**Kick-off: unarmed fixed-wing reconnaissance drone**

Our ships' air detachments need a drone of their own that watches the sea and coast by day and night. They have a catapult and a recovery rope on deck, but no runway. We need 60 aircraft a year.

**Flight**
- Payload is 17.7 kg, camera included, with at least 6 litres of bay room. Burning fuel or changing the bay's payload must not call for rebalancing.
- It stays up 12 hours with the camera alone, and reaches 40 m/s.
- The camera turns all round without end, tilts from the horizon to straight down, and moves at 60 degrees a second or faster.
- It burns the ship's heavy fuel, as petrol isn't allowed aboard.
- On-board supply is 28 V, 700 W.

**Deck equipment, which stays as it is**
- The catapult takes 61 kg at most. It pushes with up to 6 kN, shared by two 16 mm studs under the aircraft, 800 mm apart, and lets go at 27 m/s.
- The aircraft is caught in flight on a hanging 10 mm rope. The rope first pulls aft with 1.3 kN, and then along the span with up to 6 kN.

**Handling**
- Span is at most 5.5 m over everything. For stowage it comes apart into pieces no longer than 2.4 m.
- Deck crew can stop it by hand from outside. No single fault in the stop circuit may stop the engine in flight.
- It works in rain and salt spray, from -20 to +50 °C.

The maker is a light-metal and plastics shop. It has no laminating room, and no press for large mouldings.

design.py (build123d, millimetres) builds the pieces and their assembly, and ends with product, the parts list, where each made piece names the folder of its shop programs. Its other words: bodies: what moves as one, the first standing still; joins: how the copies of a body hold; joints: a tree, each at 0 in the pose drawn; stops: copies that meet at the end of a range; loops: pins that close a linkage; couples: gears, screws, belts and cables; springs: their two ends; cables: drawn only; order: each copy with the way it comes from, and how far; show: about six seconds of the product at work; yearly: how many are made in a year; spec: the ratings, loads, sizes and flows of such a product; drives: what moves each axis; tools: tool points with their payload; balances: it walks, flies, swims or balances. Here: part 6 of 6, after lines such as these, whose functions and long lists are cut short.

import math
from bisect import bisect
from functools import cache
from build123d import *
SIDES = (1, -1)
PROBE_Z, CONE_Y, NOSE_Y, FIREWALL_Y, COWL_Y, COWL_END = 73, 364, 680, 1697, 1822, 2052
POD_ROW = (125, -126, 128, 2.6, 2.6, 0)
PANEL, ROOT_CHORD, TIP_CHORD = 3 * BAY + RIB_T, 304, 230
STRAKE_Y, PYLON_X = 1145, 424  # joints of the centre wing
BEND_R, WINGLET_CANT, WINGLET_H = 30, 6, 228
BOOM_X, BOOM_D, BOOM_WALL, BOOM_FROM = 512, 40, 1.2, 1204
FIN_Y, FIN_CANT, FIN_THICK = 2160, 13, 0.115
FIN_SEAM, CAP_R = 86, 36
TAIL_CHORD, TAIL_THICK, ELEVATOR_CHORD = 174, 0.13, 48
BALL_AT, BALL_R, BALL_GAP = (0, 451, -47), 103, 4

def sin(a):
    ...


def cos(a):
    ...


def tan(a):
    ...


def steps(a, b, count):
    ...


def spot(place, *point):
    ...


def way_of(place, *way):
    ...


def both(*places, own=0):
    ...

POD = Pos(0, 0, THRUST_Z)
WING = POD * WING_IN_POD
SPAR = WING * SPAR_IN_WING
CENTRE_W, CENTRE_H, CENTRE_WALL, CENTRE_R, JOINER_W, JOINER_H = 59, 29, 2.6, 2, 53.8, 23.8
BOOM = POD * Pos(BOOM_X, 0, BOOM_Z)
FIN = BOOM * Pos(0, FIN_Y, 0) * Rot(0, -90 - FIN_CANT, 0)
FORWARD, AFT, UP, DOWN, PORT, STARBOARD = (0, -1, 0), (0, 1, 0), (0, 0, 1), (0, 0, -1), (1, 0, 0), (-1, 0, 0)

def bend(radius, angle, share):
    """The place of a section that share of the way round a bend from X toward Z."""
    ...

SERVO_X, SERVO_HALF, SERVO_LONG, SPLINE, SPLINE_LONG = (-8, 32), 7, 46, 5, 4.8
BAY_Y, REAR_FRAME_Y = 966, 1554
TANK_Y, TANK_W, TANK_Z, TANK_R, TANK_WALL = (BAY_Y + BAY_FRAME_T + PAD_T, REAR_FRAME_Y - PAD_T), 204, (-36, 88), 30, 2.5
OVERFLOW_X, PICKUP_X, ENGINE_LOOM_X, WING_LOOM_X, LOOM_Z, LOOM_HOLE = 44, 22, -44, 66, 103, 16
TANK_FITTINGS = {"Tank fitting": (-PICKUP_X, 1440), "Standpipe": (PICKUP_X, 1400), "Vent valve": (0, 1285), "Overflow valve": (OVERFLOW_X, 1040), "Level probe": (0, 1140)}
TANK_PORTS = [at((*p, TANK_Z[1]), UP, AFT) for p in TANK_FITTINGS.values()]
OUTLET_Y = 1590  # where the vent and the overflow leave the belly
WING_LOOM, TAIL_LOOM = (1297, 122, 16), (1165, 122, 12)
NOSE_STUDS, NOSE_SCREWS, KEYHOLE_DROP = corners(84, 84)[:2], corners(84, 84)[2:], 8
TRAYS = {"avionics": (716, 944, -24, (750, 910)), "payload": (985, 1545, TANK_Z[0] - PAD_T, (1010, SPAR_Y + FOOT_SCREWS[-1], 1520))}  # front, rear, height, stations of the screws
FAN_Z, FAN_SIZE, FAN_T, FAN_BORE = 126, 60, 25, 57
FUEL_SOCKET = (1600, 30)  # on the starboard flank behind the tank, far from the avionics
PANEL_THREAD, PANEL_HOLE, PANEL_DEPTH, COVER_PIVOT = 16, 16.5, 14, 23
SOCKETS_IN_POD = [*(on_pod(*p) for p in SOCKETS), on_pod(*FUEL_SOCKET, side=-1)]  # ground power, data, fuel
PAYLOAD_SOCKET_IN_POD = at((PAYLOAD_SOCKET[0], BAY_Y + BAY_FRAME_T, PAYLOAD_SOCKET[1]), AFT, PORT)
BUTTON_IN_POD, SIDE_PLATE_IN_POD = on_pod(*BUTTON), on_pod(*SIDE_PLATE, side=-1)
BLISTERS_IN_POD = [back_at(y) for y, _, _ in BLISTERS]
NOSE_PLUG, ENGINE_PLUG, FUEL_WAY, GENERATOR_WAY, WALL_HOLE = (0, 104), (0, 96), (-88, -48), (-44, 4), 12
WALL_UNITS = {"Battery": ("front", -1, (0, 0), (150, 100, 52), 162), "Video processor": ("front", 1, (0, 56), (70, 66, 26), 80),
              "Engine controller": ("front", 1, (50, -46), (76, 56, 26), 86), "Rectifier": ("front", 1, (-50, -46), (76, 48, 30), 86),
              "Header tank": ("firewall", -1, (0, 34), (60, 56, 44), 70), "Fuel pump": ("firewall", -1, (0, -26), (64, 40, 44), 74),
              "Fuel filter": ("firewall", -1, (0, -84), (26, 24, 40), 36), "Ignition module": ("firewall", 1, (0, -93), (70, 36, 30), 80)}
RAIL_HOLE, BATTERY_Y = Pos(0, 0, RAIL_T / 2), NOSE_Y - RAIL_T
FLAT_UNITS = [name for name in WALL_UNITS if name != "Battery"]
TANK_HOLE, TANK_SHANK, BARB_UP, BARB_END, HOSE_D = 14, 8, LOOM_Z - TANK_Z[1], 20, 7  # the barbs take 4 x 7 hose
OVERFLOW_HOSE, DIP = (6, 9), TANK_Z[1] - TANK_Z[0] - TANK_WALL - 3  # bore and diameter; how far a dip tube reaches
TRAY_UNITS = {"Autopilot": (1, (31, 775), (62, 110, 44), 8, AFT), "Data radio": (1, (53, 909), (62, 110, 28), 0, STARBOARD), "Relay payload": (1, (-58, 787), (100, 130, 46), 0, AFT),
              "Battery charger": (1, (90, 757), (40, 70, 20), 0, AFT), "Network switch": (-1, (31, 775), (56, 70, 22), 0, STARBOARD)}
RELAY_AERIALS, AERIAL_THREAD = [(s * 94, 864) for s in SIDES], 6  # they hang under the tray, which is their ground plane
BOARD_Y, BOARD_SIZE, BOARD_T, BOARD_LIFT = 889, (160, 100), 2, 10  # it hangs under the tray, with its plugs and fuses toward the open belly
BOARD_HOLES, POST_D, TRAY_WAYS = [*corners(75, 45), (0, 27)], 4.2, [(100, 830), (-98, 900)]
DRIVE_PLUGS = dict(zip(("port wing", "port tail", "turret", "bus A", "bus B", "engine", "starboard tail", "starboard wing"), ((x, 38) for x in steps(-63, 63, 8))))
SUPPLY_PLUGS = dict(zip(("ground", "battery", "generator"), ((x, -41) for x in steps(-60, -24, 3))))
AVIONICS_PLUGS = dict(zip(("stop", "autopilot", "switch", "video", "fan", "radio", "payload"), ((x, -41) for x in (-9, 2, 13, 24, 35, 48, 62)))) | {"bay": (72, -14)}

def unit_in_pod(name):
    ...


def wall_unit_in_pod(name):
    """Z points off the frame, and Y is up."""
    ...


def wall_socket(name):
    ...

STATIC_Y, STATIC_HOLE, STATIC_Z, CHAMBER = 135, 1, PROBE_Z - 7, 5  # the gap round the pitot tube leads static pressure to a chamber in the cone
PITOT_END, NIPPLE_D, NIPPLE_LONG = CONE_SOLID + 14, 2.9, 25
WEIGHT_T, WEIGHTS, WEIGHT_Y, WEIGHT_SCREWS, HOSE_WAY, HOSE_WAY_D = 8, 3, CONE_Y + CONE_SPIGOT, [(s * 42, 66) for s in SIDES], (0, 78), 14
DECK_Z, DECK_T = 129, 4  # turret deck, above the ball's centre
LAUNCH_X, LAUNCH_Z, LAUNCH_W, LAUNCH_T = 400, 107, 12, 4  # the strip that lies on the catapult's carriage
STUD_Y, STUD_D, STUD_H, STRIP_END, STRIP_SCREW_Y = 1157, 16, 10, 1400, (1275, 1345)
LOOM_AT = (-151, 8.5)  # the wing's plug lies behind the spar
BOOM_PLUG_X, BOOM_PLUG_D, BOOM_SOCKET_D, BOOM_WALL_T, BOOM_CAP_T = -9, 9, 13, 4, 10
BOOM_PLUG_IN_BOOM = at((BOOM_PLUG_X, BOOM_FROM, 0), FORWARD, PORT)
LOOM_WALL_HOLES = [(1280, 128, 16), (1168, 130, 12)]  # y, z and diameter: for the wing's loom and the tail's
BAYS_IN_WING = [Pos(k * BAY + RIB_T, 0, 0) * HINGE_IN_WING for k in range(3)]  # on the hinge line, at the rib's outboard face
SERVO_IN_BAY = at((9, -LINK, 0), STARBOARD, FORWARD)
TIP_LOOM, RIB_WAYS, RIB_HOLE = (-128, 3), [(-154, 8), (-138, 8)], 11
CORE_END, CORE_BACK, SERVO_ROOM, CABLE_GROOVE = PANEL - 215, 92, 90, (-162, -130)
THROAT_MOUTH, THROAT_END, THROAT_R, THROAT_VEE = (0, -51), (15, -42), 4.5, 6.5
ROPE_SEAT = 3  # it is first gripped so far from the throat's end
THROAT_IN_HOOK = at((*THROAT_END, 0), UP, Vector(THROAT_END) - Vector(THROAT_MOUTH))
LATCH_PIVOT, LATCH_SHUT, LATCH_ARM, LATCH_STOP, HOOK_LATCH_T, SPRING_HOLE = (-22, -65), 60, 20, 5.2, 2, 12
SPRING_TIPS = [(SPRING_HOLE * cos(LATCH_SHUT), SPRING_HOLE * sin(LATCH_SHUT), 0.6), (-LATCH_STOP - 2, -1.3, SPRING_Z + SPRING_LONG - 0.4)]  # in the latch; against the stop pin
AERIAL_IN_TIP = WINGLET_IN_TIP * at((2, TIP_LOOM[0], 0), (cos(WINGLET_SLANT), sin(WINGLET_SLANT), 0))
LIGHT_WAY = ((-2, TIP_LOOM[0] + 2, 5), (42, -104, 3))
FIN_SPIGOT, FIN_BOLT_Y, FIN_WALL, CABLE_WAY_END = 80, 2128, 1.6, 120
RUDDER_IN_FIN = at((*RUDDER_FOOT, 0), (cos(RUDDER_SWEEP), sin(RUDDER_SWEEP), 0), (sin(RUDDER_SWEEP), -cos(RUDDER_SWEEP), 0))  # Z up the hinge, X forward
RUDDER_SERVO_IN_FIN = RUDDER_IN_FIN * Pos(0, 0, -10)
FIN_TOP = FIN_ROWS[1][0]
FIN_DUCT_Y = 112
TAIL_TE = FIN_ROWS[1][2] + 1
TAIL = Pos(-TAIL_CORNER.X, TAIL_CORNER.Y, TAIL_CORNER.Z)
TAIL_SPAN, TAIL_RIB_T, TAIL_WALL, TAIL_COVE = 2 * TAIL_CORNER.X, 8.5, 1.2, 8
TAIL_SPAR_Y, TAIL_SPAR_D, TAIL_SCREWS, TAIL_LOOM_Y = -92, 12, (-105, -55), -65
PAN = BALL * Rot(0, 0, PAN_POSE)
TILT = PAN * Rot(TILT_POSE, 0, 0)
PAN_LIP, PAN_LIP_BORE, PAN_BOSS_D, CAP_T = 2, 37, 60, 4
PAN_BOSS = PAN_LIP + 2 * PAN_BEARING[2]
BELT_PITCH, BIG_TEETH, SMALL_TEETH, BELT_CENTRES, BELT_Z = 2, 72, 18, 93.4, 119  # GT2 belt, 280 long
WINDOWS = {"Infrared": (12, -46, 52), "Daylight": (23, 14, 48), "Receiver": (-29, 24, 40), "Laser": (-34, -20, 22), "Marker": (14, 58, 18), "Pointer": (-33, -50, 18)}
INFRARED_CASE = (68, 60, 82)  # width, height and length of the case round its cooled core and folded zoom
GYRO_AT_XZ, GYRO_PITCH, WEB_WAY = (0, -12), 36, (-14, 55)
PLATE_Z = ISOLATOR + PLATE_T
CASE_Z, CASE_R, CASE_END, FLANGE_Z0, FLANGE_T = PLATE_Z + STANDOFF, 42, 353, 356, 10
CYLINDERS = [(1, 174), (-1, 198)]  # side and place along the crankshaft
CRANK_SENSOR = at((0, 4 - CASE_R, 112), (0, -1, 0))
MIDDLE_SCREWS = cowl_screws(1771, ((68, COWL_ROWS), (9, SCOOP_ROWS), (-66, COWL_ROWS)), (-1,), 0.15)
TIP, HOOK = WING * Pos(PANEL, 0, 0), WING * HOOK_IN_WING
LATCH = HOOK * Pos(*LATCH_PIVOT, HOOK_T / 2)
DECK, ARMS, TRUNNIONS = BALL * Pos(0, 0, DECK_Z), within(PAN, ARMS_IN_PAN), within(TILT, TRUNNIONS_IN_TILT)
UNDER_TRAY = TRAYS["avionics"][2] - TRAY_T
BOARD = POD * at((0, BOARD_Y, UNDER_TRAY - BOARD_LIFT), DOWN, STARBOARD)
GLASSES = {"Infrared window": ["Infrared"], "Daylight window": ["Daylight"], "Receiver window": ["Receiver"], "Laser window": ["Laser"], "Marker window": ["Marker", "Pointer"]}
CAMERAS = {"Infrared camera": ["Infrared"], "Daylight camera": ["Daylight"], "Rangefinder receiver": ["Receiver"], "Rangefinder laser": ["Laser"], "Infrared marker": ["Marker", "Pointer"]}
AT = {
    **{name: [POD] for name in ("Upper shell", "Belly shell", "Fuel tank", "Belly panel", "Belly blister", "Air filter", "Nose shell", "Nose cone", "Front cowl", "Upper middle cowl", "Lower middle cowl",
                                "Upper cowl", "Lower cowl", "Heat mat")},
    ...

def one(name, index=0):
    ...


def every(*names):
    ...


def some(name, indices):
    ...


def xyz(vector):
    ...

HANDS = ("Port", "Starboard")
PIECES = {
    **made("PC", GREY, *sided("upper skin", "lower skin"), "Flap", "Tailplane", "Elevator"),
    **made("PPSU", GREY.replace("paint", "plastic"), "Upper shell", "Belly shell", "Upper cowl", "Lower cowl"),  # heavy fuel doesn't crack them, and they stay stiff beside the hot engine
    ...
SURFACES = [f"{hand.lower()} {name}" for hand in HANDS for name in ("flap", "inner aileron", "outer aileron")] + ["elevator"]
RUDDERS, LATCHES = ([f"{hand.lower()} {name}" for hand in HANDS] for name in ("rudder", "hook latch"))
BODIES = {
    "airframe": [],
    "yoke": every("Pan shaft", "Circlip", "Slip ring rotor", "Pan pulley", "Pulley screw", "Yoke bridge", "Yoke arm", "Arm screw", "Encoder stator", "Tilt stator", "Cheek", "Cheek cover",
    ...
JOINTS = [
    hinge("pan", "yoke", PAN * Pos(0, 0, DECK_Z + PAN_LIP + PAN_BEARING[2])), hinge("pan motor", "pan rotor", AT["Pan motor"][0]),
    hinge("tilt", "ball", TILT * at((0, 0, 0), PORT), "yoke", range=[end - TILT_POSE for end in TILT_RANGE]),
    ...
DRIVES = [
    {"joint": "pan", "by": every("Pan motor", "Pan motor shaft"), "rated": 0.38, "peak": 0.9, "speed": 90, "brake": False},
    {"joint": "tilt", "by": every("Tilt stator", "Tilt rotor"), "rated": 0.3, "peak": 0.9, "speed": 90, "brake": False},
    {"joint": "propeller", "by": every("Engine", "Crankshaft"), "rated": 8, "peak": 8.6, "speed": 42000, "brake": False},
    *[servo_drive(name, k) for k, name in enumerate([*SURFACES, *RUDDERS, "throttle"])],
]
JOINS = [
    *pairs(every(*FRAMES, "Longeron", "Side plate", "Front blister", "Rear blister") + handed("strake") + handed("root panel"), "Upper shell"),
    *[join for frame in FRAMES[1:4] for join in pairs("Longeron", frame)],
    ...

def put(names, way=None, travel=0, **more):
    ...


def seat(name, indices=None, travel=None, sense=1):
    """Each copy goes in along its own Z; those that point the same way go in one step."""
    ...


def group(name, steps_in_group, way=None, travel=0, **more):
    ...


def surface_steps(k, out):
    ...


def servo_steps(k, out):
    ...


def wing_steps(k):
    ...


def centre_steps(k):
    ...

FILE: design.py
def fin_steps(k):
    hand, rise = HANDS[k], way_of(AT["Rudder pin"][k])
    inboard = way_of(AT["Rudder servo screw"][2 * k])
    root = put(f"{hand} fin root") + seat("Fin insert", [k], 12) + seat("Static wick", [k], 20) + put([one("Servo", 7 + k), one("Servo output", 7 + k)], inboard, 30)
    root += put(f"{hand} servo cover", inboard, 30) + seat("Rudder servo screw", (2 * k, 2 * k + 1), 30)
    rudder = put(one("Rudder", k)) + put(one("Rudder hub", k), -rise, 15)
    blade = put(one("Fin", k)) + group(f"{hand} rudder", rudder, way_of(both(FIN * RUDDER_IN_FIN)[k], -SIDES[k], 0, 0), 30) + put(one("Rudder pin", k), rise, 210)
    root += group(f"{hand} fin blade", blade, rise, 110) + seat("Fin screw", (2 * k, 2 * k + 1))
    return group(f"{hand} fin", root, AFT, FIN_SPIGOT + 10) + seat("Fin bolt", [k])


def tail_steps():
    out = Vector(PORT)
    rib = put("Servo rib") + group("elevator servo", servo_steps(6, out), UP, 30) + seat("Servo screw", (6, 7))
    work = put("Tailplane") + put("Elevator hinge", AFT, 10) + group("servo rib", rib, STARBOARD, 80) + seat("Rib screw") + put("Tail spar", PORT, TAIL_SPAN) + put("Tail rib", PORT, 30)
    work += group("elevator", surface_steps(6, out), AFT, 30) + put(one("Link", 6), STARBOARD, 8)
    caps = [step for k, hand in enumerate(HANDS) for step in put(f"{hand} fin cap", way_of(AT["Rudder pin"][k]), 25)] + seat("Hinge bush", travel=15, sense=-1)
    return caps + group("tailplane", work, UP, 40) + seat("Cap screw", travel=45) + put("Elevator rod", PORT, TAIL_SPAN + 60)


def pan_steps():
    """The bridge lies on the press's anvil while the bearings go in; the ball is hung under it afterwards."""
    deck = put("Turret deck") + put(["Pan motor", "Pan motor shaft"], UP, 25) + seat("Motor screw") + put("Pan pinion", DOWN, 15)
    work = put("Yoke bridge") + put("Pan shaft", UP, 10) + put("Pan pulley", UP, 40) + seat("Pulley screw") + group("deck", deck, UP, 50) + put("Pan belt", in_place="wound")
    for k in (0, 1):
        work += put([one("Pan outer ring", k), one("Pan inner ring", k)], UP, 35)
    return work + put("Circlip", UP, 8) + put("Bearing cap", UP, 10) + put(["Slip ring", "Slip ring rotor"], UP, 30) + seat("Slip ring screw")


def turret_steps():
    look, sides = way_of(TILT, *FORWARD), [way_of(arm) for arm in ARMS]
    front = put("Ball front") + put("Face plate", look, 10) + put(list(GLASSES), look, 10)
    work = put("Camera cradle") + put(every("Rib grommet")[-1:], look, 10) + put(list(CAMERAS), look, 100) + seat("Camera screw") + put("Gyro", -look, 10) + seat("Gyro screw")
    work += put("Balance weight", look, 90) + seat("Balance screw", travel=105) + seat("Trunnion", travel=10) + seat("Trunnion screw")
    work += group("ball front", front, look, 110) + put("Ball rear", -look, 110) + seat("Shell screw") + seat("Tilt stop", travel=12)
    for k, (stator, rotor) in enumerate((("Encoder stator", "Encoder rotor"), ("Tilt stator", "Tilt rotor"))):
        work += put(one("Yoke arm", k), sides[k], 35) + put([one("Outer ring", k), one("Inner ring", k)], sides[k], 35) + put([stator, rotor], sides[k], 25)
    work += group("pan drive", pan_steps(), UP, 20) + seat("Arm screw")
    for k in (0, 1):
        work += put(one("Cheek", k), sides[k], 45) + seat("Cheek screw", (2 * k, 2 * k + 1), 35) + put(one("Cheek cover", k), sides[k], 20)
    return work + seat("Cover screw")

def engine_steps():
    mount = put("Engine plate") + put("Generator stator", AFT, 10) + seat("Stator screw") + put("Isolator", FORWARD, 10) + seat("Isolator screw", range(4))
    work = put(["Engine", "Crankshaft"]) + put("Generator rotor", FORWARD, 40) + put("Rotor nut", FORWARD, 35) + put("Engine standoff", FORWARD, 75)
    work += group("engine mount", mount, FORWARD, 40) + seat("Engine washer", travel=5) + seat("Engine bolt")
    for k, hand in enumerate(HANDS):
        shroud = put(one("Cooling shroud", k)) + put(f"{hand} duct", FORWARD, 15) + put(f"{hand} duct wall", (-SIDES[k], 0, 0), 20)
        work += group(f"{hand} shroud", shroud, (SIDES[k], 0, 0), 110)
    work += seat("Shroud screw") + put("Muffler", DOWN, 20) + seat("Muffler screw")
    work += put("Throttle bracket", UP, 10) + put(some("Servo spacer", (0, 1)), UP, 10) + put([one("Servo", 9), one("Servo output", 9)], UP, 20) + seat("Throttle servo screw")
    return work + put(["Throttle body", "Butterfly"], path=[[-5.5, 0, 0], [0, 0, 30]]) + seat("Throttle screw")


def wall_steps(frame):
    work = []
    for k, name in enumerate(FLAT_UNITS):
        on, face, *_ = WALL_UNITS[name]
        work += put(name, (0, face, 0), 10) + seat("Ear screw", (2 * k, 2 * k + 1)) if on == frame else []
    return work


def tray_steps(name, nuts):
    return put(name) + seat("Tray nut", [k + side for side in (0, 5) for k in nuts], 5)


def pod_steps():
    """Longerons, inner frames and brackets are screwed together, and glued into the upper shell; the spar slides in through the brackets' eyes.
    The tank and both trays come out again from below."""
    avionics = tray_steps("Avionics tray", (0, 1)) + seat("Board post", travel=15, sense=-1) + put(some("Bay grommet", (4, 5)), DOWN, 10)
    avionics += put(list(TRAY_UNITS)[1:4], UP, 10) + put("Network switch", DOWN, 10) + seat("Unit screw") + put("Relay aerial", DOWN, 12) + put("Aerial nut", UP, 10)
    avionics += group("autopilot", put("Autopilot") + put("Damper", DOWN, 10), UP, 10) + seat("Damper screw") + put("Power board", DOWN, 10) + seat("Board screw")
    front = put("Front frame") + put("Battery rail", FORWARD, 10) + put("Battery", FORWARD, 10) + seat("Battery screw") + wall_steps("front") + seat("Module plug", [0], 20)
    bay = put("Bay frame") + seat("Fan nut", travel=5) + put("Fan", FORWARD, 10) + seat("Fan screw") + put(some("Bay grommet", range(4)), AFT, 10)
    bay += seat("Payload socket", travel=20) + seat("Panel nut", [4], 16)
    firewall = put("Firewall") + wall_steps("firewall") + put("Grommet", AFT, 10) + seat("Module plug", [1], 20)
    tank = put("Fuel tank") + put("Tank bushing", UP, 10) + put(list(TANK_FITTINGS), UP, TANK_Z[1] - TANK_Z[0]) + seat("Tank pad", travel=10) + seat("Side pad", travel=10)
    work = put("Upper shell") + [step for name in ("Ground socket", "Data socket", "Fuel coupling", "Stop button") for step in seat(name, travel=30)] + seat("Panel nut", range(4), 16)
    work += seat("Socket cover", travel=10) + seat("Cover pivot") + seat("Cover nut", travel=10) + seat("Side plate", travel=10)
    for k, name in enumerate(("Front blister", "Rear blister")):
        work += group(name, put(name) + seat("Satellite antenna", [k], 15, -1), way_of(AT[name][0]), 15)
    work += put("Port root panel", PORT, 60) + put("Starboard root panel", STARBOARD, 60)
    key = put("Spar key") + put("Key pin", DOWN, 10)
    skeleton = put("Main frame") + put("Long grommet", AFT, 15) + put("Wing bracket", AFT, 10) + seat("Arch screw", (0, 1))
    skeleton += put(one("Longeron"), PORT, 15) + put(one("Longeron", 1), STARBOARD, 15) + seat("Bracket screw") + group("bay frame", bay, FORWARD, 320)
    skeleton += group("rear frame", put("Rear frame") + put("Frame grommet", AFT, 10), AFT, 150) + put("Tank stop", AFT, 150)
    skeleton += put(some("Cleat", (4, 5)), AFT, 150) + seat("Stop screw") + put(some("Cleat", (0, 2)), FORWARD, 40) + put(some("Cleat", (1, 3)), AFT, 40) + seat("Cleat screw")
    work += group("skeleton", skeleton, DOWN, 190) + group("spar key", key, path=[[0, 15, 0], [0, 0, -290]])
    work += put("Centre spar", PORT, 930, aside={name: [0, 0, CENTRE_WALL + 0.4] for name in every("Spar key", "Key pin")}) + seat("Arch screw", (2, 3, 4))
    work += group("front frame", front, FORWARD, 45) + group("firewall", firewall, AFT, 60) + seat("Frame screw") + group("tank", tank, DOWN, 250)
    work += group("payload tray", tray_steps("Payload tray", (2, 3, 4)) + put("Payload nut", UP, 5), DOWN, 100) + group("avionics tray", avionics, DOWN, 170)
    return work + seat("Tray screw")


def nose_steps():
    probe = put("Probe sleeve") + put("Probe bush", FORWARD, 15)
    cone = put("Nose cone") + group("probe", probe, FORWARD, 60) + put("Pitot tube", FORWARD, 290) + put("Hose nipple", AFT, 125)
    work = put("Nose shell") + seat("Nose insert", travel=12) + seat("Nose stud", travel=12) + seat("Weight insert", travel=20) + put("Spray grommet", AFT, 110)
    work += group("turret", turret_steps(), (0, -0.3, -0.95), 260) + seat("Deck screw", travel=45)
    work += [step for name in every("Trim weight") for step in put(name, FORWARD, 70)] + seat("Weight bolt", travel=75)
    return work + group("cone", cone, FORWARD, 60) + seat("Cone screw")


ORDER = [
    *pod_steps(), *group("nose", nose_steps(), path=[[0, 0, KEYHOLE_DROP], [0, -65, 0]]), *seat("Nose screw"),
    *put("Front cowl", AFT, 45), *seat("Cowl bolt"), *group("engine", engine_steps(), AFT, 160), *seat("Isolator screw", range(4, 8)),
    *put("Upper middle cowl", UP, 130), *put("Lower middle cowl", DOWN, 130), *seat("Cowl screw", range(len(MIDDLE_SCREWS))),
    *put("Upper cowl", UP, 130), *group("lower cowl", put("Lower cowl") + put("Heat mat", UP, 160), DOWN, 160), *seat("Cowl screw", range(len(MIDDLE_SCREWS), len(AT["Cowl screw"]))),
    *group("belly", put("Belly shell") + group("belly panel", put("Belly panel") + put("Air filter", UP, 20), DOWN, 15) + seat("Belly screw") + put("Belly blister", DOWN, 15), DOWN, 140),
    *seat("Latch bush", travel=10), *seat("Latch plate", travel=10), *seat("Latch screw"), *seat("Nose latch screw"),
    *centre_steps(0), *centre_steps(1), *fin_steps(0), *fin_steps(1), *tail_steps(),
    *wing_steps(0), *wing_steps(1), *put("Vent panel", DOWN, 10),
    *put("Propeller spacer", AFT, 75), *put("Propeller", AFT, 45), *put("Propeller plate", AFT, 15), *seat("Propeller bolt"), *put("Spinner", AFT, 50), *seat("Spinner screw", travel=45),
]


# ---- Cables and hoses
def run(d, *points, finish="black rubber"):
    """Straight runs between corners, which are rounded to 3.2 diameters. A point is on the airframe, or (body, point)."""
    bodies, points = zip(*(p if isinstance(p, tuple) else ("airframe", p) for p in points))
    ways = [(b - a).normalized() for a, b in zip(points, points[1:])]
    stations = [(bodies[0], points[0], ways[0])]
    for body, corner, a, b in zip(bodies[1:], points[1:], ways, ways[1:]):
        reach = 3.2 * d * tan(a.get_angle(b) / 2)
        stations += [(body, corner - a * reach, a), (body, corner + b * reach, b)] if reach > 0.3 else [(body, corner, b)]
    return {"d": d, "finish": finish, "through": [[body, xyz(point), xyz(way)] for body, point, way in [*stations, (bodies[-1], points[-1], ways[-1])]]}


def pod(*points, side=1):
    return [spot(POD, side * x, y, z) for x, y, z in points]


def local(frame, *points, side=1, body=None):
    """Points of a frame on the port side, or their mirror images."""
    points = [Vector(side * p.X, p.Y, p.Z) for p in (spot(frame, *point) for point in points)]
    return [(body, p) for p in points] if body else points


def plug(name, height):
    """The end of a plug on the board, and a corner beyond it."""
    x, y = (DRIVE_PLUGS | SUPPLY_PLUGS | AVIONICS_PLUGS)[name]
    return [spot(BOARD, x, y, BOARD_T + (16 if name in SUPPLY_PLUGS else 9.5)), spot(BOARD, x, y, height)]


def unit_socket(name, back, aside=(0, 0)):
    """A corner that far from a unit's socket, and the socket."""
    if name in WALL_UNITS:
        return local(POD * wall_unit_in_pod(name) * wall_socket(name), *[(*aside, d) for d in (back, 0)])
    _, length, height = TRAY_UNITS[name][2]
    return local(POD * unit_in_pod(name), *[(aside[0], length / 2 + 5 + d, height / 2 + aside[1]) for d in (back, 0)])


RISER_Y = BAY_Y - 13  # the looms rise between the tray and the bay frame


def riser(name, x, z, height=26):
    """From a plug in the board's aft row, aft and up."""
    return plug(name, height) + pod((x, RISER_Y, UNDER_TRAY - BOARD_LIFT - height), (x, RISER_Y, z))


def tray_way(index, dx, dy, low, high):
    x, y = TRAY_WAYS[index]
    return pod((x + dx, y + dy, low), (x + dx, y + dy, high))


def to_pylon(dx, dz, side):
    """Through the frames, under the spar and out along the root panel."""
    x, (y, shell_z, _), (wall_y, wall_z, _) = WING_LOOM_X + dx, WING_LOOM, LOOM_WALL_HOLES[0]
    return pod((x, y - dx, LOOM_Z + dz), (x + 20, y - dx, shell_z + dz), (130, y - dx, shell_z + dz), *[(PYLON_X + d, wall_y - dx, wall_z + dz) for d in (-20, 20)], side=side)


def wing_cables(k):
    side, hand, (loom_y, loom_z), (way_y, way_z) = SIDES[k], HANDS[k].lower(), LOOM_AT, RIB_WAYS[0]
    wing = lambda *points: local(WING, *points, side=side)
    servo = lambda bay, *points: local(WING * BAYS_IN_WING[bay] * SERVO_IN_BAY, *points, side=side)
    root = lambda dy: wing((-48, loom_y + dy, loom_z), (-20, loom_y + dy, loom_z))
    bend_points = [(PANEL + BEND_R * sin(a), TIP_LOOM[0], BEND_R * (1 - cos(a))) for a in (10, 30, 50, 70)]
    coax = pod((30 + side * 20, 925, 4), (30 + side * 20, 925, 70)) + pod((WING_LOOM_X + 2.5, 940, LOOM_Z - 3), side=side)
    return [
        run(4, *riser(f"{hand} wing", side * (WING_LOOM_X + 2.5), LOOM_Z + 2), *to_pylon(2.5, 2, side), *root(-1.5)),
        run(2.5, *coax, *to_pylon(2.5, -3, side), *root(2)),
        run(4, *wing((14, loom_y + 2, loom_z + 3)), *servo(0, (39, 6.2, -10), (39, 6.2, -32), (SERVO_X[1], 4, -42))),
        *[run(4, *servo(bay, (26, 0, -SERVO_LONG)), *servo(bay + 1, (26, 0, 0))) for bay in (0, 1)],
        run(3, *servo(2, (26, 0, -SERVO_LONG)), *wing((CORE_END + 10, *RIB_WAYS[1]), (PANEL - 30, TIP_LOOM[0] - 2, 5)), *local(TIP, LIGHT_WAY[0], (37.6, -106.2, 3.2), side=side)),
        run(2.5, *wing((14, way_y, way_z + 1), (24, way_y - 1.5, way_z + 1), (CORE_END + 10, way_y - 1.5, way_z), (PANEL - 50, TIP_LOOM[0] - 3, 1), (PANEL - 12, TIP_LOOM[0] - 2, 0), *bend_points),
            *local(TIP * AERIAL_IN_TIP, (0, 0, 0), side=side)),
    ]


def to_boom(side):
    """Out of the pod ahead of the spar, and along the root panel to the socket in the pylon."""
    x, (y, shell_z, _), (wall_y, wall_z, _) = WING_LOOM_X - 2.5, TAIL_LOOM, LOOM_WALL_HOLES[1]
    return [*pod((x, y - 50, LOOM_Z + 2), (x, y, shell_z), (130, y, shell_z), *[(PYLON_X + d, wall_y, wall_z) for d in (-20, 20)], side=side),
            *local(BOOM * BOOM_PLUG_IN_BOOM, (0, 30, 33), (0, 0, 33), (0, 0, 19), side=side)]


def to_fin(side, dz):
    """From the boom's plug, past the bolts and along the boom."""
    return local(BOOM, (BOOM_PLUG_X, BOOM_FROM + 12, dz + 1.5), (BOOM_PLUG_X, BOOM_FROM + 70, dz + 1.5), (0, BOOM_FROM + 130, dz), (0, FIN_Y, dz), side=side)


ELEVATOR_WAY = TAIL_TE - ELEVATOR_CHORD + TAIL_LOOM_Y
TAIL_CABLES = [
    *[run(4, *riser(f"{hand.lower()} tail", side * (WING_LOOM_X - 2.5), LOOM_Z + 2, 32), *to_boom(side)) for side, hand in zip(SIDES, HANDS)],
    *[run(4, *to_fin(side, 0), *local(FIN, (0, CABLE_WAY_END - 4, 0), side=side), *local(FIN * RUDDER_SERVO_IN_FIN, (SERVO_X[1], 0, -27), side=side)) for side in SIDES],
    run(3, *to_fin(-1, -3.7),
        *local(FIN, (0, FIN_DUCT_Y - 8, 0), (FIN_SEAM + 30, FIN_DUCT_Y - 4, 0), (FIN_TOP - 36, ELEVATOR_WAY, 0), side=-1),
        *[p for share in steps(0.1, 0.9, 5) for p in local(FIN * Pos(FIN_TOP, 0, 0) * bend(CAP_R, 90 - FIN_CANT, share), (0, ELEVATOR_WAY, 0), side=-1)],
        *local(TAIL, (1, TAIL_LOOM_Y, 0), (9, TAIL_LOOM_Y, 0)))]


def camera_lead(a, b):
    reach = lambda name: INFRARED_CASE[1] / 2 if name == "Infrared" else WINDOWS[name][2] / 2 - 1
    (p, r), (q, s) = ((Vector(WINDOWS[name][0], 24, WINDOWS[name][1]), reach(name)) for name in (a, b))
    return run(2, *local(TILT, p + (q - p).normalized() * r, q - (q - p).normalized() * s, body="ball"))


def to_cheek(side, y):
    """From the slip ring along the bridge's groove, and down the arm."""
    return local(PAN, *[(side * x, y, z) for x, z in ((2, DECK_Z + PAN_BOSS + CAP_T - 22), (2, 109.5), (74, 109.5), (74, 56))], body="yoke")


TURRET_CABLES = [
    run(4, *riser("turret", 24, 70), *pod((8, 900, 104), (8, 760, 104), (1.5, NOSE_Y + 30, 104), (1.5, NOSE_Y + 14, 104))),
    run(3, *unit_socket("Video processor", 14, (0, 3))[::-1], *pod((-2.5, NOSE_Y + 46, 104), (-2.5, NOSE_Y + 14, 104))),
    run(4, *pod((-1, NOSE_Y - 20, 105), (-1, 640, 105), (-25, 600, 103.5), (-25, 500, 103.5), (-25, 485, 113), (-20, 472, 113))),
    run(3, *pod((1, NOSE_Y - 20, 101.5), (1, 640, 101.5), (-22.5, 600, 100), (-22.5, 560, 100), (-15, BALL_AT[1] + BELT_CENTRES + 9, 100))),
    *[run(2.5, *to_cheek(side, 1.5), *local(PAN, (side * 92, 1.5, 36), (side * 92, 5, 19), (side * face, 5, 19), body="yoke")) for side, face in ((1, 78), (-1, 84))],
    run(2.5, *to_cheek(-1, -1.5), *local(PAN, (-93, -1.5, 31), (-93, 0, 0), (-72, 0, 0), body="yoke"), *local(TILT, (-45, 0, 0), (4.7, 8, 0), body="ball")),
    *[camera_lead(*pair) for pair in (("Daylight", "Infrared"), ("Daylight", "Receiver"), ("Daylight", "Marker"), ("Receiver", "Laser"), ("Laser", "Pointer"))],
    run(2, *local(TILT, (-20.7, 24, 41.1), (WEB_WAY[0], 24, WEB_WAY[1]), (WEB_WAY[0], 52, WEB_WAY[1]), (-4, 50, 20), (-4, 50, 0), body="ball"))]


def panel_lead(place, depth, dx=0):
    return local(POD * place, (dx, 0, -PANEL_DEPTH - depth), (dx, 0, -PANEL_DEPTH))


def to_video(side):
    """Up between the units on the front frame, and round to the video processor's socket."""
    return pod((4, 700, -10), (4, 716, 20), (4, 716, 40), (3, 748, 58), side=side) + unit_socket("Video processor", 36, (-side * 3, -1.5))


PITOT_HOSES = [((0, PITOT_END + 5, PROBE_Z), 2.2), ((0, PITOT_END - 4, STATIC_Z), -2.2)]
AVIONICS_CABLES = [
    run(5, *pod((40, BATTERY_Y, 13), (40, 702, 13), (75, 702, 13), (75, 760, 13), (75, 760, -4)), finish="red rubber"),
    run(5, *plug("battery", 36), *tray_way(0, -3, 1, -72, -14), unit_socket("Battery charger", 0)[0], finish="red rubber"),
    run(5, *plug("ground", 44), *tray_way(0, 2.5, 1.5, -80, 10), *pod((88, 785, 22)), *panel_lead(SOCKETS_IN_POD[0], 20), finish="red rubber"),
    run(5, *plug("generator", 46), *pod((-30, 780, -82)), *unit_socket("Rectifier", 30), finish="red rubber"),
    run(2, *pod((66, BATTERY_Y, 40), (66, 705, 40)), *panel_lead(SOCKETS_IN_POD[0], 8, -4.5)),
    run(3, *plug("stop", 28), *tray_way(0, 0, -3.6, -64, 0), *panel_lead(BUTTON_IN_POD, 14)),
    run(3, *plug("autopilot", 24), *tray_way(1, 4, 0, -60, 8), *unit_socket("Autopilot", 45)),
    run(3, *plug("radio", 30), *tray_way(1, 0, 4, -66, -10), *unit_socket("Data radio", 30)),
    run(4, *plug("payload", 36), *tray_way(1, 0, 0, -72, -1), *unit_socket("Relay payload", 28)),
    *[run(3, *riser(name, x, 18), *pod((x + 15, 830, 18))) for name, x in (("bus A", 9), ("bus B", -9))],
    run(5, *plug("bay", 59), *panel_lead(PAYLOAD_SOCKET_IN_POD, 30, -2), finish="red rubber"),
    run(2, *local(POD * TANK_PORTS[4], (-5, 0, 8), (-60, 0, 8)), *pod((OVERFLOW_X, 990, LOOM_Z), (OVERFLOW_X, 935, LOOM_Z), (50, 860, 22), (50, 830, 22))),
    run(2.5, *panel_lead(SOCKETS_IN_POD[1], 13)[::-1], *tray_way(0, 3.8, -2.6, 0, -62), *pod((50, 790, -70), (50, 790, -48)), finish="blue rubber"),
    run(3, *plug("fan", 46), *pod((-35, RISER_Y, -82), (-35, RISER_Y, FAN_Z), (-FAN_SIZE / 2, RISER_Y, FAN_Z + 12))),
    run(3, *plug("switch", 22), *pod((-30, 800, -58), (-30, 775, -37)), unit_socket("Network switch", 0)[0]),
    run(3, *plug("video", 30), *pod((-4, 760, -66), (-4, 700, -66)), *to_video(-1)),
    *[run(3, *points, finish="blue rubber") for points in (
        pod((50, 830, -8), (50, 878, -8)), pod((4, 747, -43), (4, 700, -43)) + to_video(1),
        unit_socket("Network switch", 14, (3, 0))[::-1] + pod((-58, 830, -84)) + panel_lead(PAYLOAD_SOCKET_IN_POD, 30, 3),
        pod((-90, 852, 6)) + tray_way(1, 0, -4, 6, -72) + pod((20, 790, -86), (20, 790, -48)),
        pod((-2, 925, -16)) + tray_way(1, -4, 0, -16, -77) + pod((40, 790, -92), (40, 790, -48)))],
    run(2.5, *pod((-RELAY_AERIALS[0][0], 852, 10), *[(*RELAY_AERIALS[1], z) for z in (10, -18)])),
    run(2.5, *pod((-20, 852, 14), (-20, RELAY_AERIALS[0][1], 14), *[(*RELAY_AERIALS[0], z) for z in (14, -18)])),
    *[run(2.5, *local(POD * place, (0, 0, 0.8), (0, 0, -30)), *pod((24, y, 70), (24, y, 28))) for place, y in zip(BLISTERS_IN_POD, (760, 800))],
    *[run(4, *pod(start, (0, 296, start[2]), (0, 312, HOSE_WAY[1] + dz), (0, 390, HOSE_WAY[1] + dz), (58, 410, 88 + dz), (58, 600, 88 + dz), (56, 665, 58 + dz), (56, 735 + 2 * dz, 58 + dz),
                  (56, 735 + 2 * dz, 28)), finish="clear") for start, dz in PITOT_HOSES]]


def engine_lead(d, *points):
    return run(d, *pod((0, FIREWALL_Y + 20, ENGINE_PLUG[1]), (0, FIREWALL_Y + 45, ENGINE_PLUG[1]), *points))


def to_engine(dx, dz, low, *start):
    """From the front frame under the tray, and aft over the tank."""
    x, z = ENGINE_LOOM_X + dx, LOOM_Z + dz
    return [*start, *pod((x, RISER_Y - 2, low), (x, RISER_Y - 2, z), (x, REAR_FRAME_Y + 30, z))]


ENGINE_CABLES = [
    run(4, *plug("engine", 58), *pod((40, 800, -94)), *unit_socket("Engine controller", 30)),
    run(6, *to_engine(-3, -0.5, -100, *pod((-70, 714, -58), (-70, 750, -58), (-60, 810, -100))), *pod((GENERATOR_WAY[0], 1640, GENERATOR_WAY[1]),
        (GENERATOR_WAY[0], FIREWALL_Y + 9, GENERATOR_WAY[1]), (-32, FIREWALL_Y + PLATE_Z + 6, 8)), finish="red rubber"),
    run(4, *to_engine(3, 2.2, -106, *pod((26, 710, -60), (26, 745, -60), (10, 810, -106))), *pod((0, 1650, ENGINE_PLUG[1]), (0, FIREWALL_Y - 14, ENGINE_PLUG[1]))),
    run(3, *to_engine(3, -2.6, -111, *pod((18, 710, -66), (18, 740, -66), (4, 810, -111))), *pod((-26, 1610, -26), (-20, 1649, -26))),
    engine_lead(3, (50, 1880, 60), (50, 1905, 52), (50, 1925, 52)), engine_lead(3, (-8, 1880, 62), (-8, 1918, 62)),
    engine_lead(3, *[(0, FIREWALL_Y + CRANK_SENSOR.position.Z, z) for z in (75, CASE_R + 12)]),
    engine_lead(3, (-70, 1750, 55), (-70, 1750, -70), (-20, 1745, -93), (-20, FIREWALL_Y + 30, -93)),
    *[run(5, *pod((side * 35, 1716, -93), (side * 70, 1716, -88), (side * 100, 1765, -47), (side * 136, 1815, -45), (side * 140, 1840, 0), (side * 140, FIREWALL_Y + z - 9, 0))) for side, z in CYLINDERS]]

# Filler; tank to header tank; vent; on to the filter, the pump and the injector; overflow. Each end has an ear clamp, which is not drawn
FILLER_BARB, PICKUP_BARB, VENT_BARB, OVERFLOW_BARB = (local(POD * port, (BARB_END - 10, 0, BARB_UP)) for port in TANK_PORTS[:4])
HOSES = [run(HOSE_D, *points, finish="yellow rubber") for points in (
    panel_lead(SOCKETS_IN_POD[2], 26)[::-1] + pod((-PICKUP_X, FUEL_SOCKET[0], 27), (-PICKUP_X, FUEL_SOCKET[0], LOOM_Z)) + FILLER_BARB,
    PICKUP_BARB + pod((PICKUP_X, 1600, LOOM_Z), (PICKUP_X - 10, 1600, 44), (PICKUP_X - 10, 1649, 44)),
    VENT_BARB + pod((0, OUTLET_Y, LOOM_Z), (0, OUTLET_Y, POD_ROW[1] - 1)),
    pod((0, 1649, 20), (0, 1622, 20), (0, 1622, -84), (0, 1653, -84)),
    pod((13, 1668, -84), (58, 1668, -84), (58, 1668, -26), (32, 1668, -26)),
    pod((-32, 1664, -26), (FUEL_WAY[0], 1664, FUEL_WAY[1]), (FUEL_WAY[0], 1730, FUEL_WAY[1]), (-84, 1730, 63), (-70, 1810, 63), (-70, 1933, 63), (-34, 1933, 63)))]
HOSES += [run(OVERFLOW_HOSE[1], *OVERFLOW_BARB, *pod((OVERFLOW_X, OUTLET_Y, LOOM_Z), (OVERFLOW_X, OUTLET_Y, POD_ROW[1])), finish="yellow rubber")]

# Rails: BUS, 28 V 25 A from the generator through its rectifier, behind 30 A. The ground socket feeds it behind 20 A and blocking diodes, so its contacts are dead in flight.
#   The 7S battery is charged at 2 A by its charger, whose backup switch feeds the bus behind 30 A. That switch closes when the bus falls under 26.5 V,
#   and opens when another supply has taken the load back. The safety plug in the ground socket turns the battery off, by a lead to its enable input.
# On BUS: autopilot 1 A, video processor 1 A, network switch 1 A, fan 1 A, radio 3 A, relay payload 7 A, payload socket 10 A, each on its own fuse, plug and lead.
# Six drive branches, each with its own fuse and switch. They are on only while the stop button holds RUN low, or the autopilot holds FLIGHT low, which it does from launch to capture.
#   On the ground the button cuts them, and so does a broken or unplugged stop lead; in flight no single lead can. The autopilot reads RUN, and won't launch unless it has seen the button work.
#   The engine's branch has two parallel paths behind its fuse, each of two switches in series. Each of the four has its own driver, which reads RUN and FLIGHT through its own resistors.
#   Two leads in sealed, latching plugs each bring FLIGHT, that reading and the CAN pair from the autopilot.
#   Each loom has the CAN pair; every servo and gimbal motor has its driver and encoder built in:
#   each wing 7 A: three servos (1.6 A at stall) in a chain, then the tip light; a coaxial lead runs beside it from the radio to the winglet's aerial
#   each boom 5 A, through the plug in its front cap: rudder servo; the starboard one also the elevator servo
#   turret 5 A: pan motor; through the slip ring the tilt motor, tilt encoder, cameras, rangefinder, markers and gyro; video returns by its own lead
#   engine 5 A: engine controller, and from it the fuel pump; through the firewall's plug the throttle servo, injector, crank sensor and ignition module.
#   The spark-plug leads start at that module, behind the firewall.
# There are no brakes. The satellite antennas, the fuel level probe and the pitot and static hoses go to the autopilot.
# The relay payload has two aerials. It, the video processor, the radio, the data socket and the payload socket each have a lead to the network switch.
# The plugs at the units, the in-line plugs where nose, fins and tailplane part, and the slack for undoing them are not drawn
CABLES = [*wing_cables(0), *wing_cables(1), *TAIL_CABLES, *TURRET_CABLES, *AVIONICS_CABLES, *ENGINE_CABLES, *HOSES]

product = {
    "name": "Insitu reconnaissance aircraft", "yearly": 60,
    "pieces": PIECES, "bodies": BODIES, "joins": JOINS, "joints": JOINTS, "drives": DRIVES, "order": ORDER,
    "loops": [{"between": [f"{name} link", f"{name} arm"], "at": xyz(spot(pin)), "axis": [round(v, 7) for v in way_of(pin)]} for name, pin in zip(SURFACES, AT["Arm pin"])],
    "couples": [{"follows": "pan motor", "drive": "pan", "between": every("Pan pinion", "Pan pulley"), "belt": one("Pan belt")}],
    "stops": [{"joint": name, "at": angle, "between": [one("Hook latch", k), one("Latch stop", k)]} for k, name in enumerate(LATCHES) for angle in (0, -SIDES[k] * LATCH_SHUT)],
    "springs": [{"copy": one(f"{HANDS[k]} latch spring"), "from": [name, xyz(spot(both(LATCH * Pos(SPRING_TIPS[0]))[k]))], "to": ["airframe", xyz(spot(both(LATCH * Pos(SPRING_TIPS[1]))[k]))]}
                for k, name in enumerate(LATCHES)],
    "cables": CABLES,
    # The payload bay lies at the centre of mass, under the tank: 550 x 200 x 43, and under that 550 x 116 x 32, or 6.8 l in all.
    # The rated payload includes the turret and the relay. The nose's trim weights are those of the empty aircraft
    "tools": [{"on": one("Payload tray"), "at": xyz(spot(POD, 0, TRAYS["payload"][3][1], -80)), "payload_kg": 17.7}],
    "balances": True,
    "show": [{"move": {"throttle": 60, "propeller": 1080, "port flap": -15, "starboard flap": 15, "pan": 10, "tilt": -30}, "seconds": 1.2},
             {"move": {"propeller": 2520, "port inner aileron": 18, "port outer aileron": 18, "starboard inner aileron": 18, "starboard outer aileron": 18, "elevator": 20,
                       "port rudder": 22, "starboard rudder": 22, "pan": 100, "tilt": 10}, "seconds": 1.5, "steady": True},
             {"move": {"propeller": 4320, "port inner aileron": -18, "port outer aileron": -18, "starboard inner aileron": -18, "starboard outer aileron": -18, "elevator": -20,
                       "port rudder": -22, "starboard rudder": -22, "pan": -70, "tilt": 55}, "seconds": 1.9, "steady": True},
             {"move": {"propeller": 5760, "throttle": 0, "pan": 0, "tilt": 0, **{name: 0 for name in SURFACES + RUDDERS}}, "seconds": 1.5, "steady": True}],
    # The empty mass; fuel and payload bring it to 61 kg. Loads: the rope's first pull aft and its pull along the span, the catapult's push, and a panel's lift at 3 g
    "spec": {"size": [4900, 2500, None], "grams": 36600, "volts": 28, "watts": 700,
             "loads": [*[{"on": one("Hook"), "newtons": pull, "way": xyz(way_of(HOOK, *way)), "at": xyz(spot(HOOK * THROAT_IN_HOOK, -ROPE_SEAT, -THROAT_R - 0.5, 0))} for pull, way in ((1300, AFT), (6000, PORT))],
                       {"on": one("Launch fitting"), "newtons": 3000, "way": list(FORWARD), "at": xyz(spot(POD, LAUNCH_X, STUD_Y, LAUNCH_Z - LAUNCH_T - STUD_H / 2))},
                       {"on": one("Middle spar"), "newtons": 520, "way": list(UP), "at": xyz(spot(SPAR, 800, 0, 0))}],
             "flows": [{"of": "fuel", "bar": 0, "in": xyz(spot(POD * TANK_PORTS[0], BARB_END - 2, 0, BARB_UP)), "out": xyz(spot(POD * TANK_PORTS[1], BARB_END - 2, 0, BARB_UP)), "bore": 3}]},
}
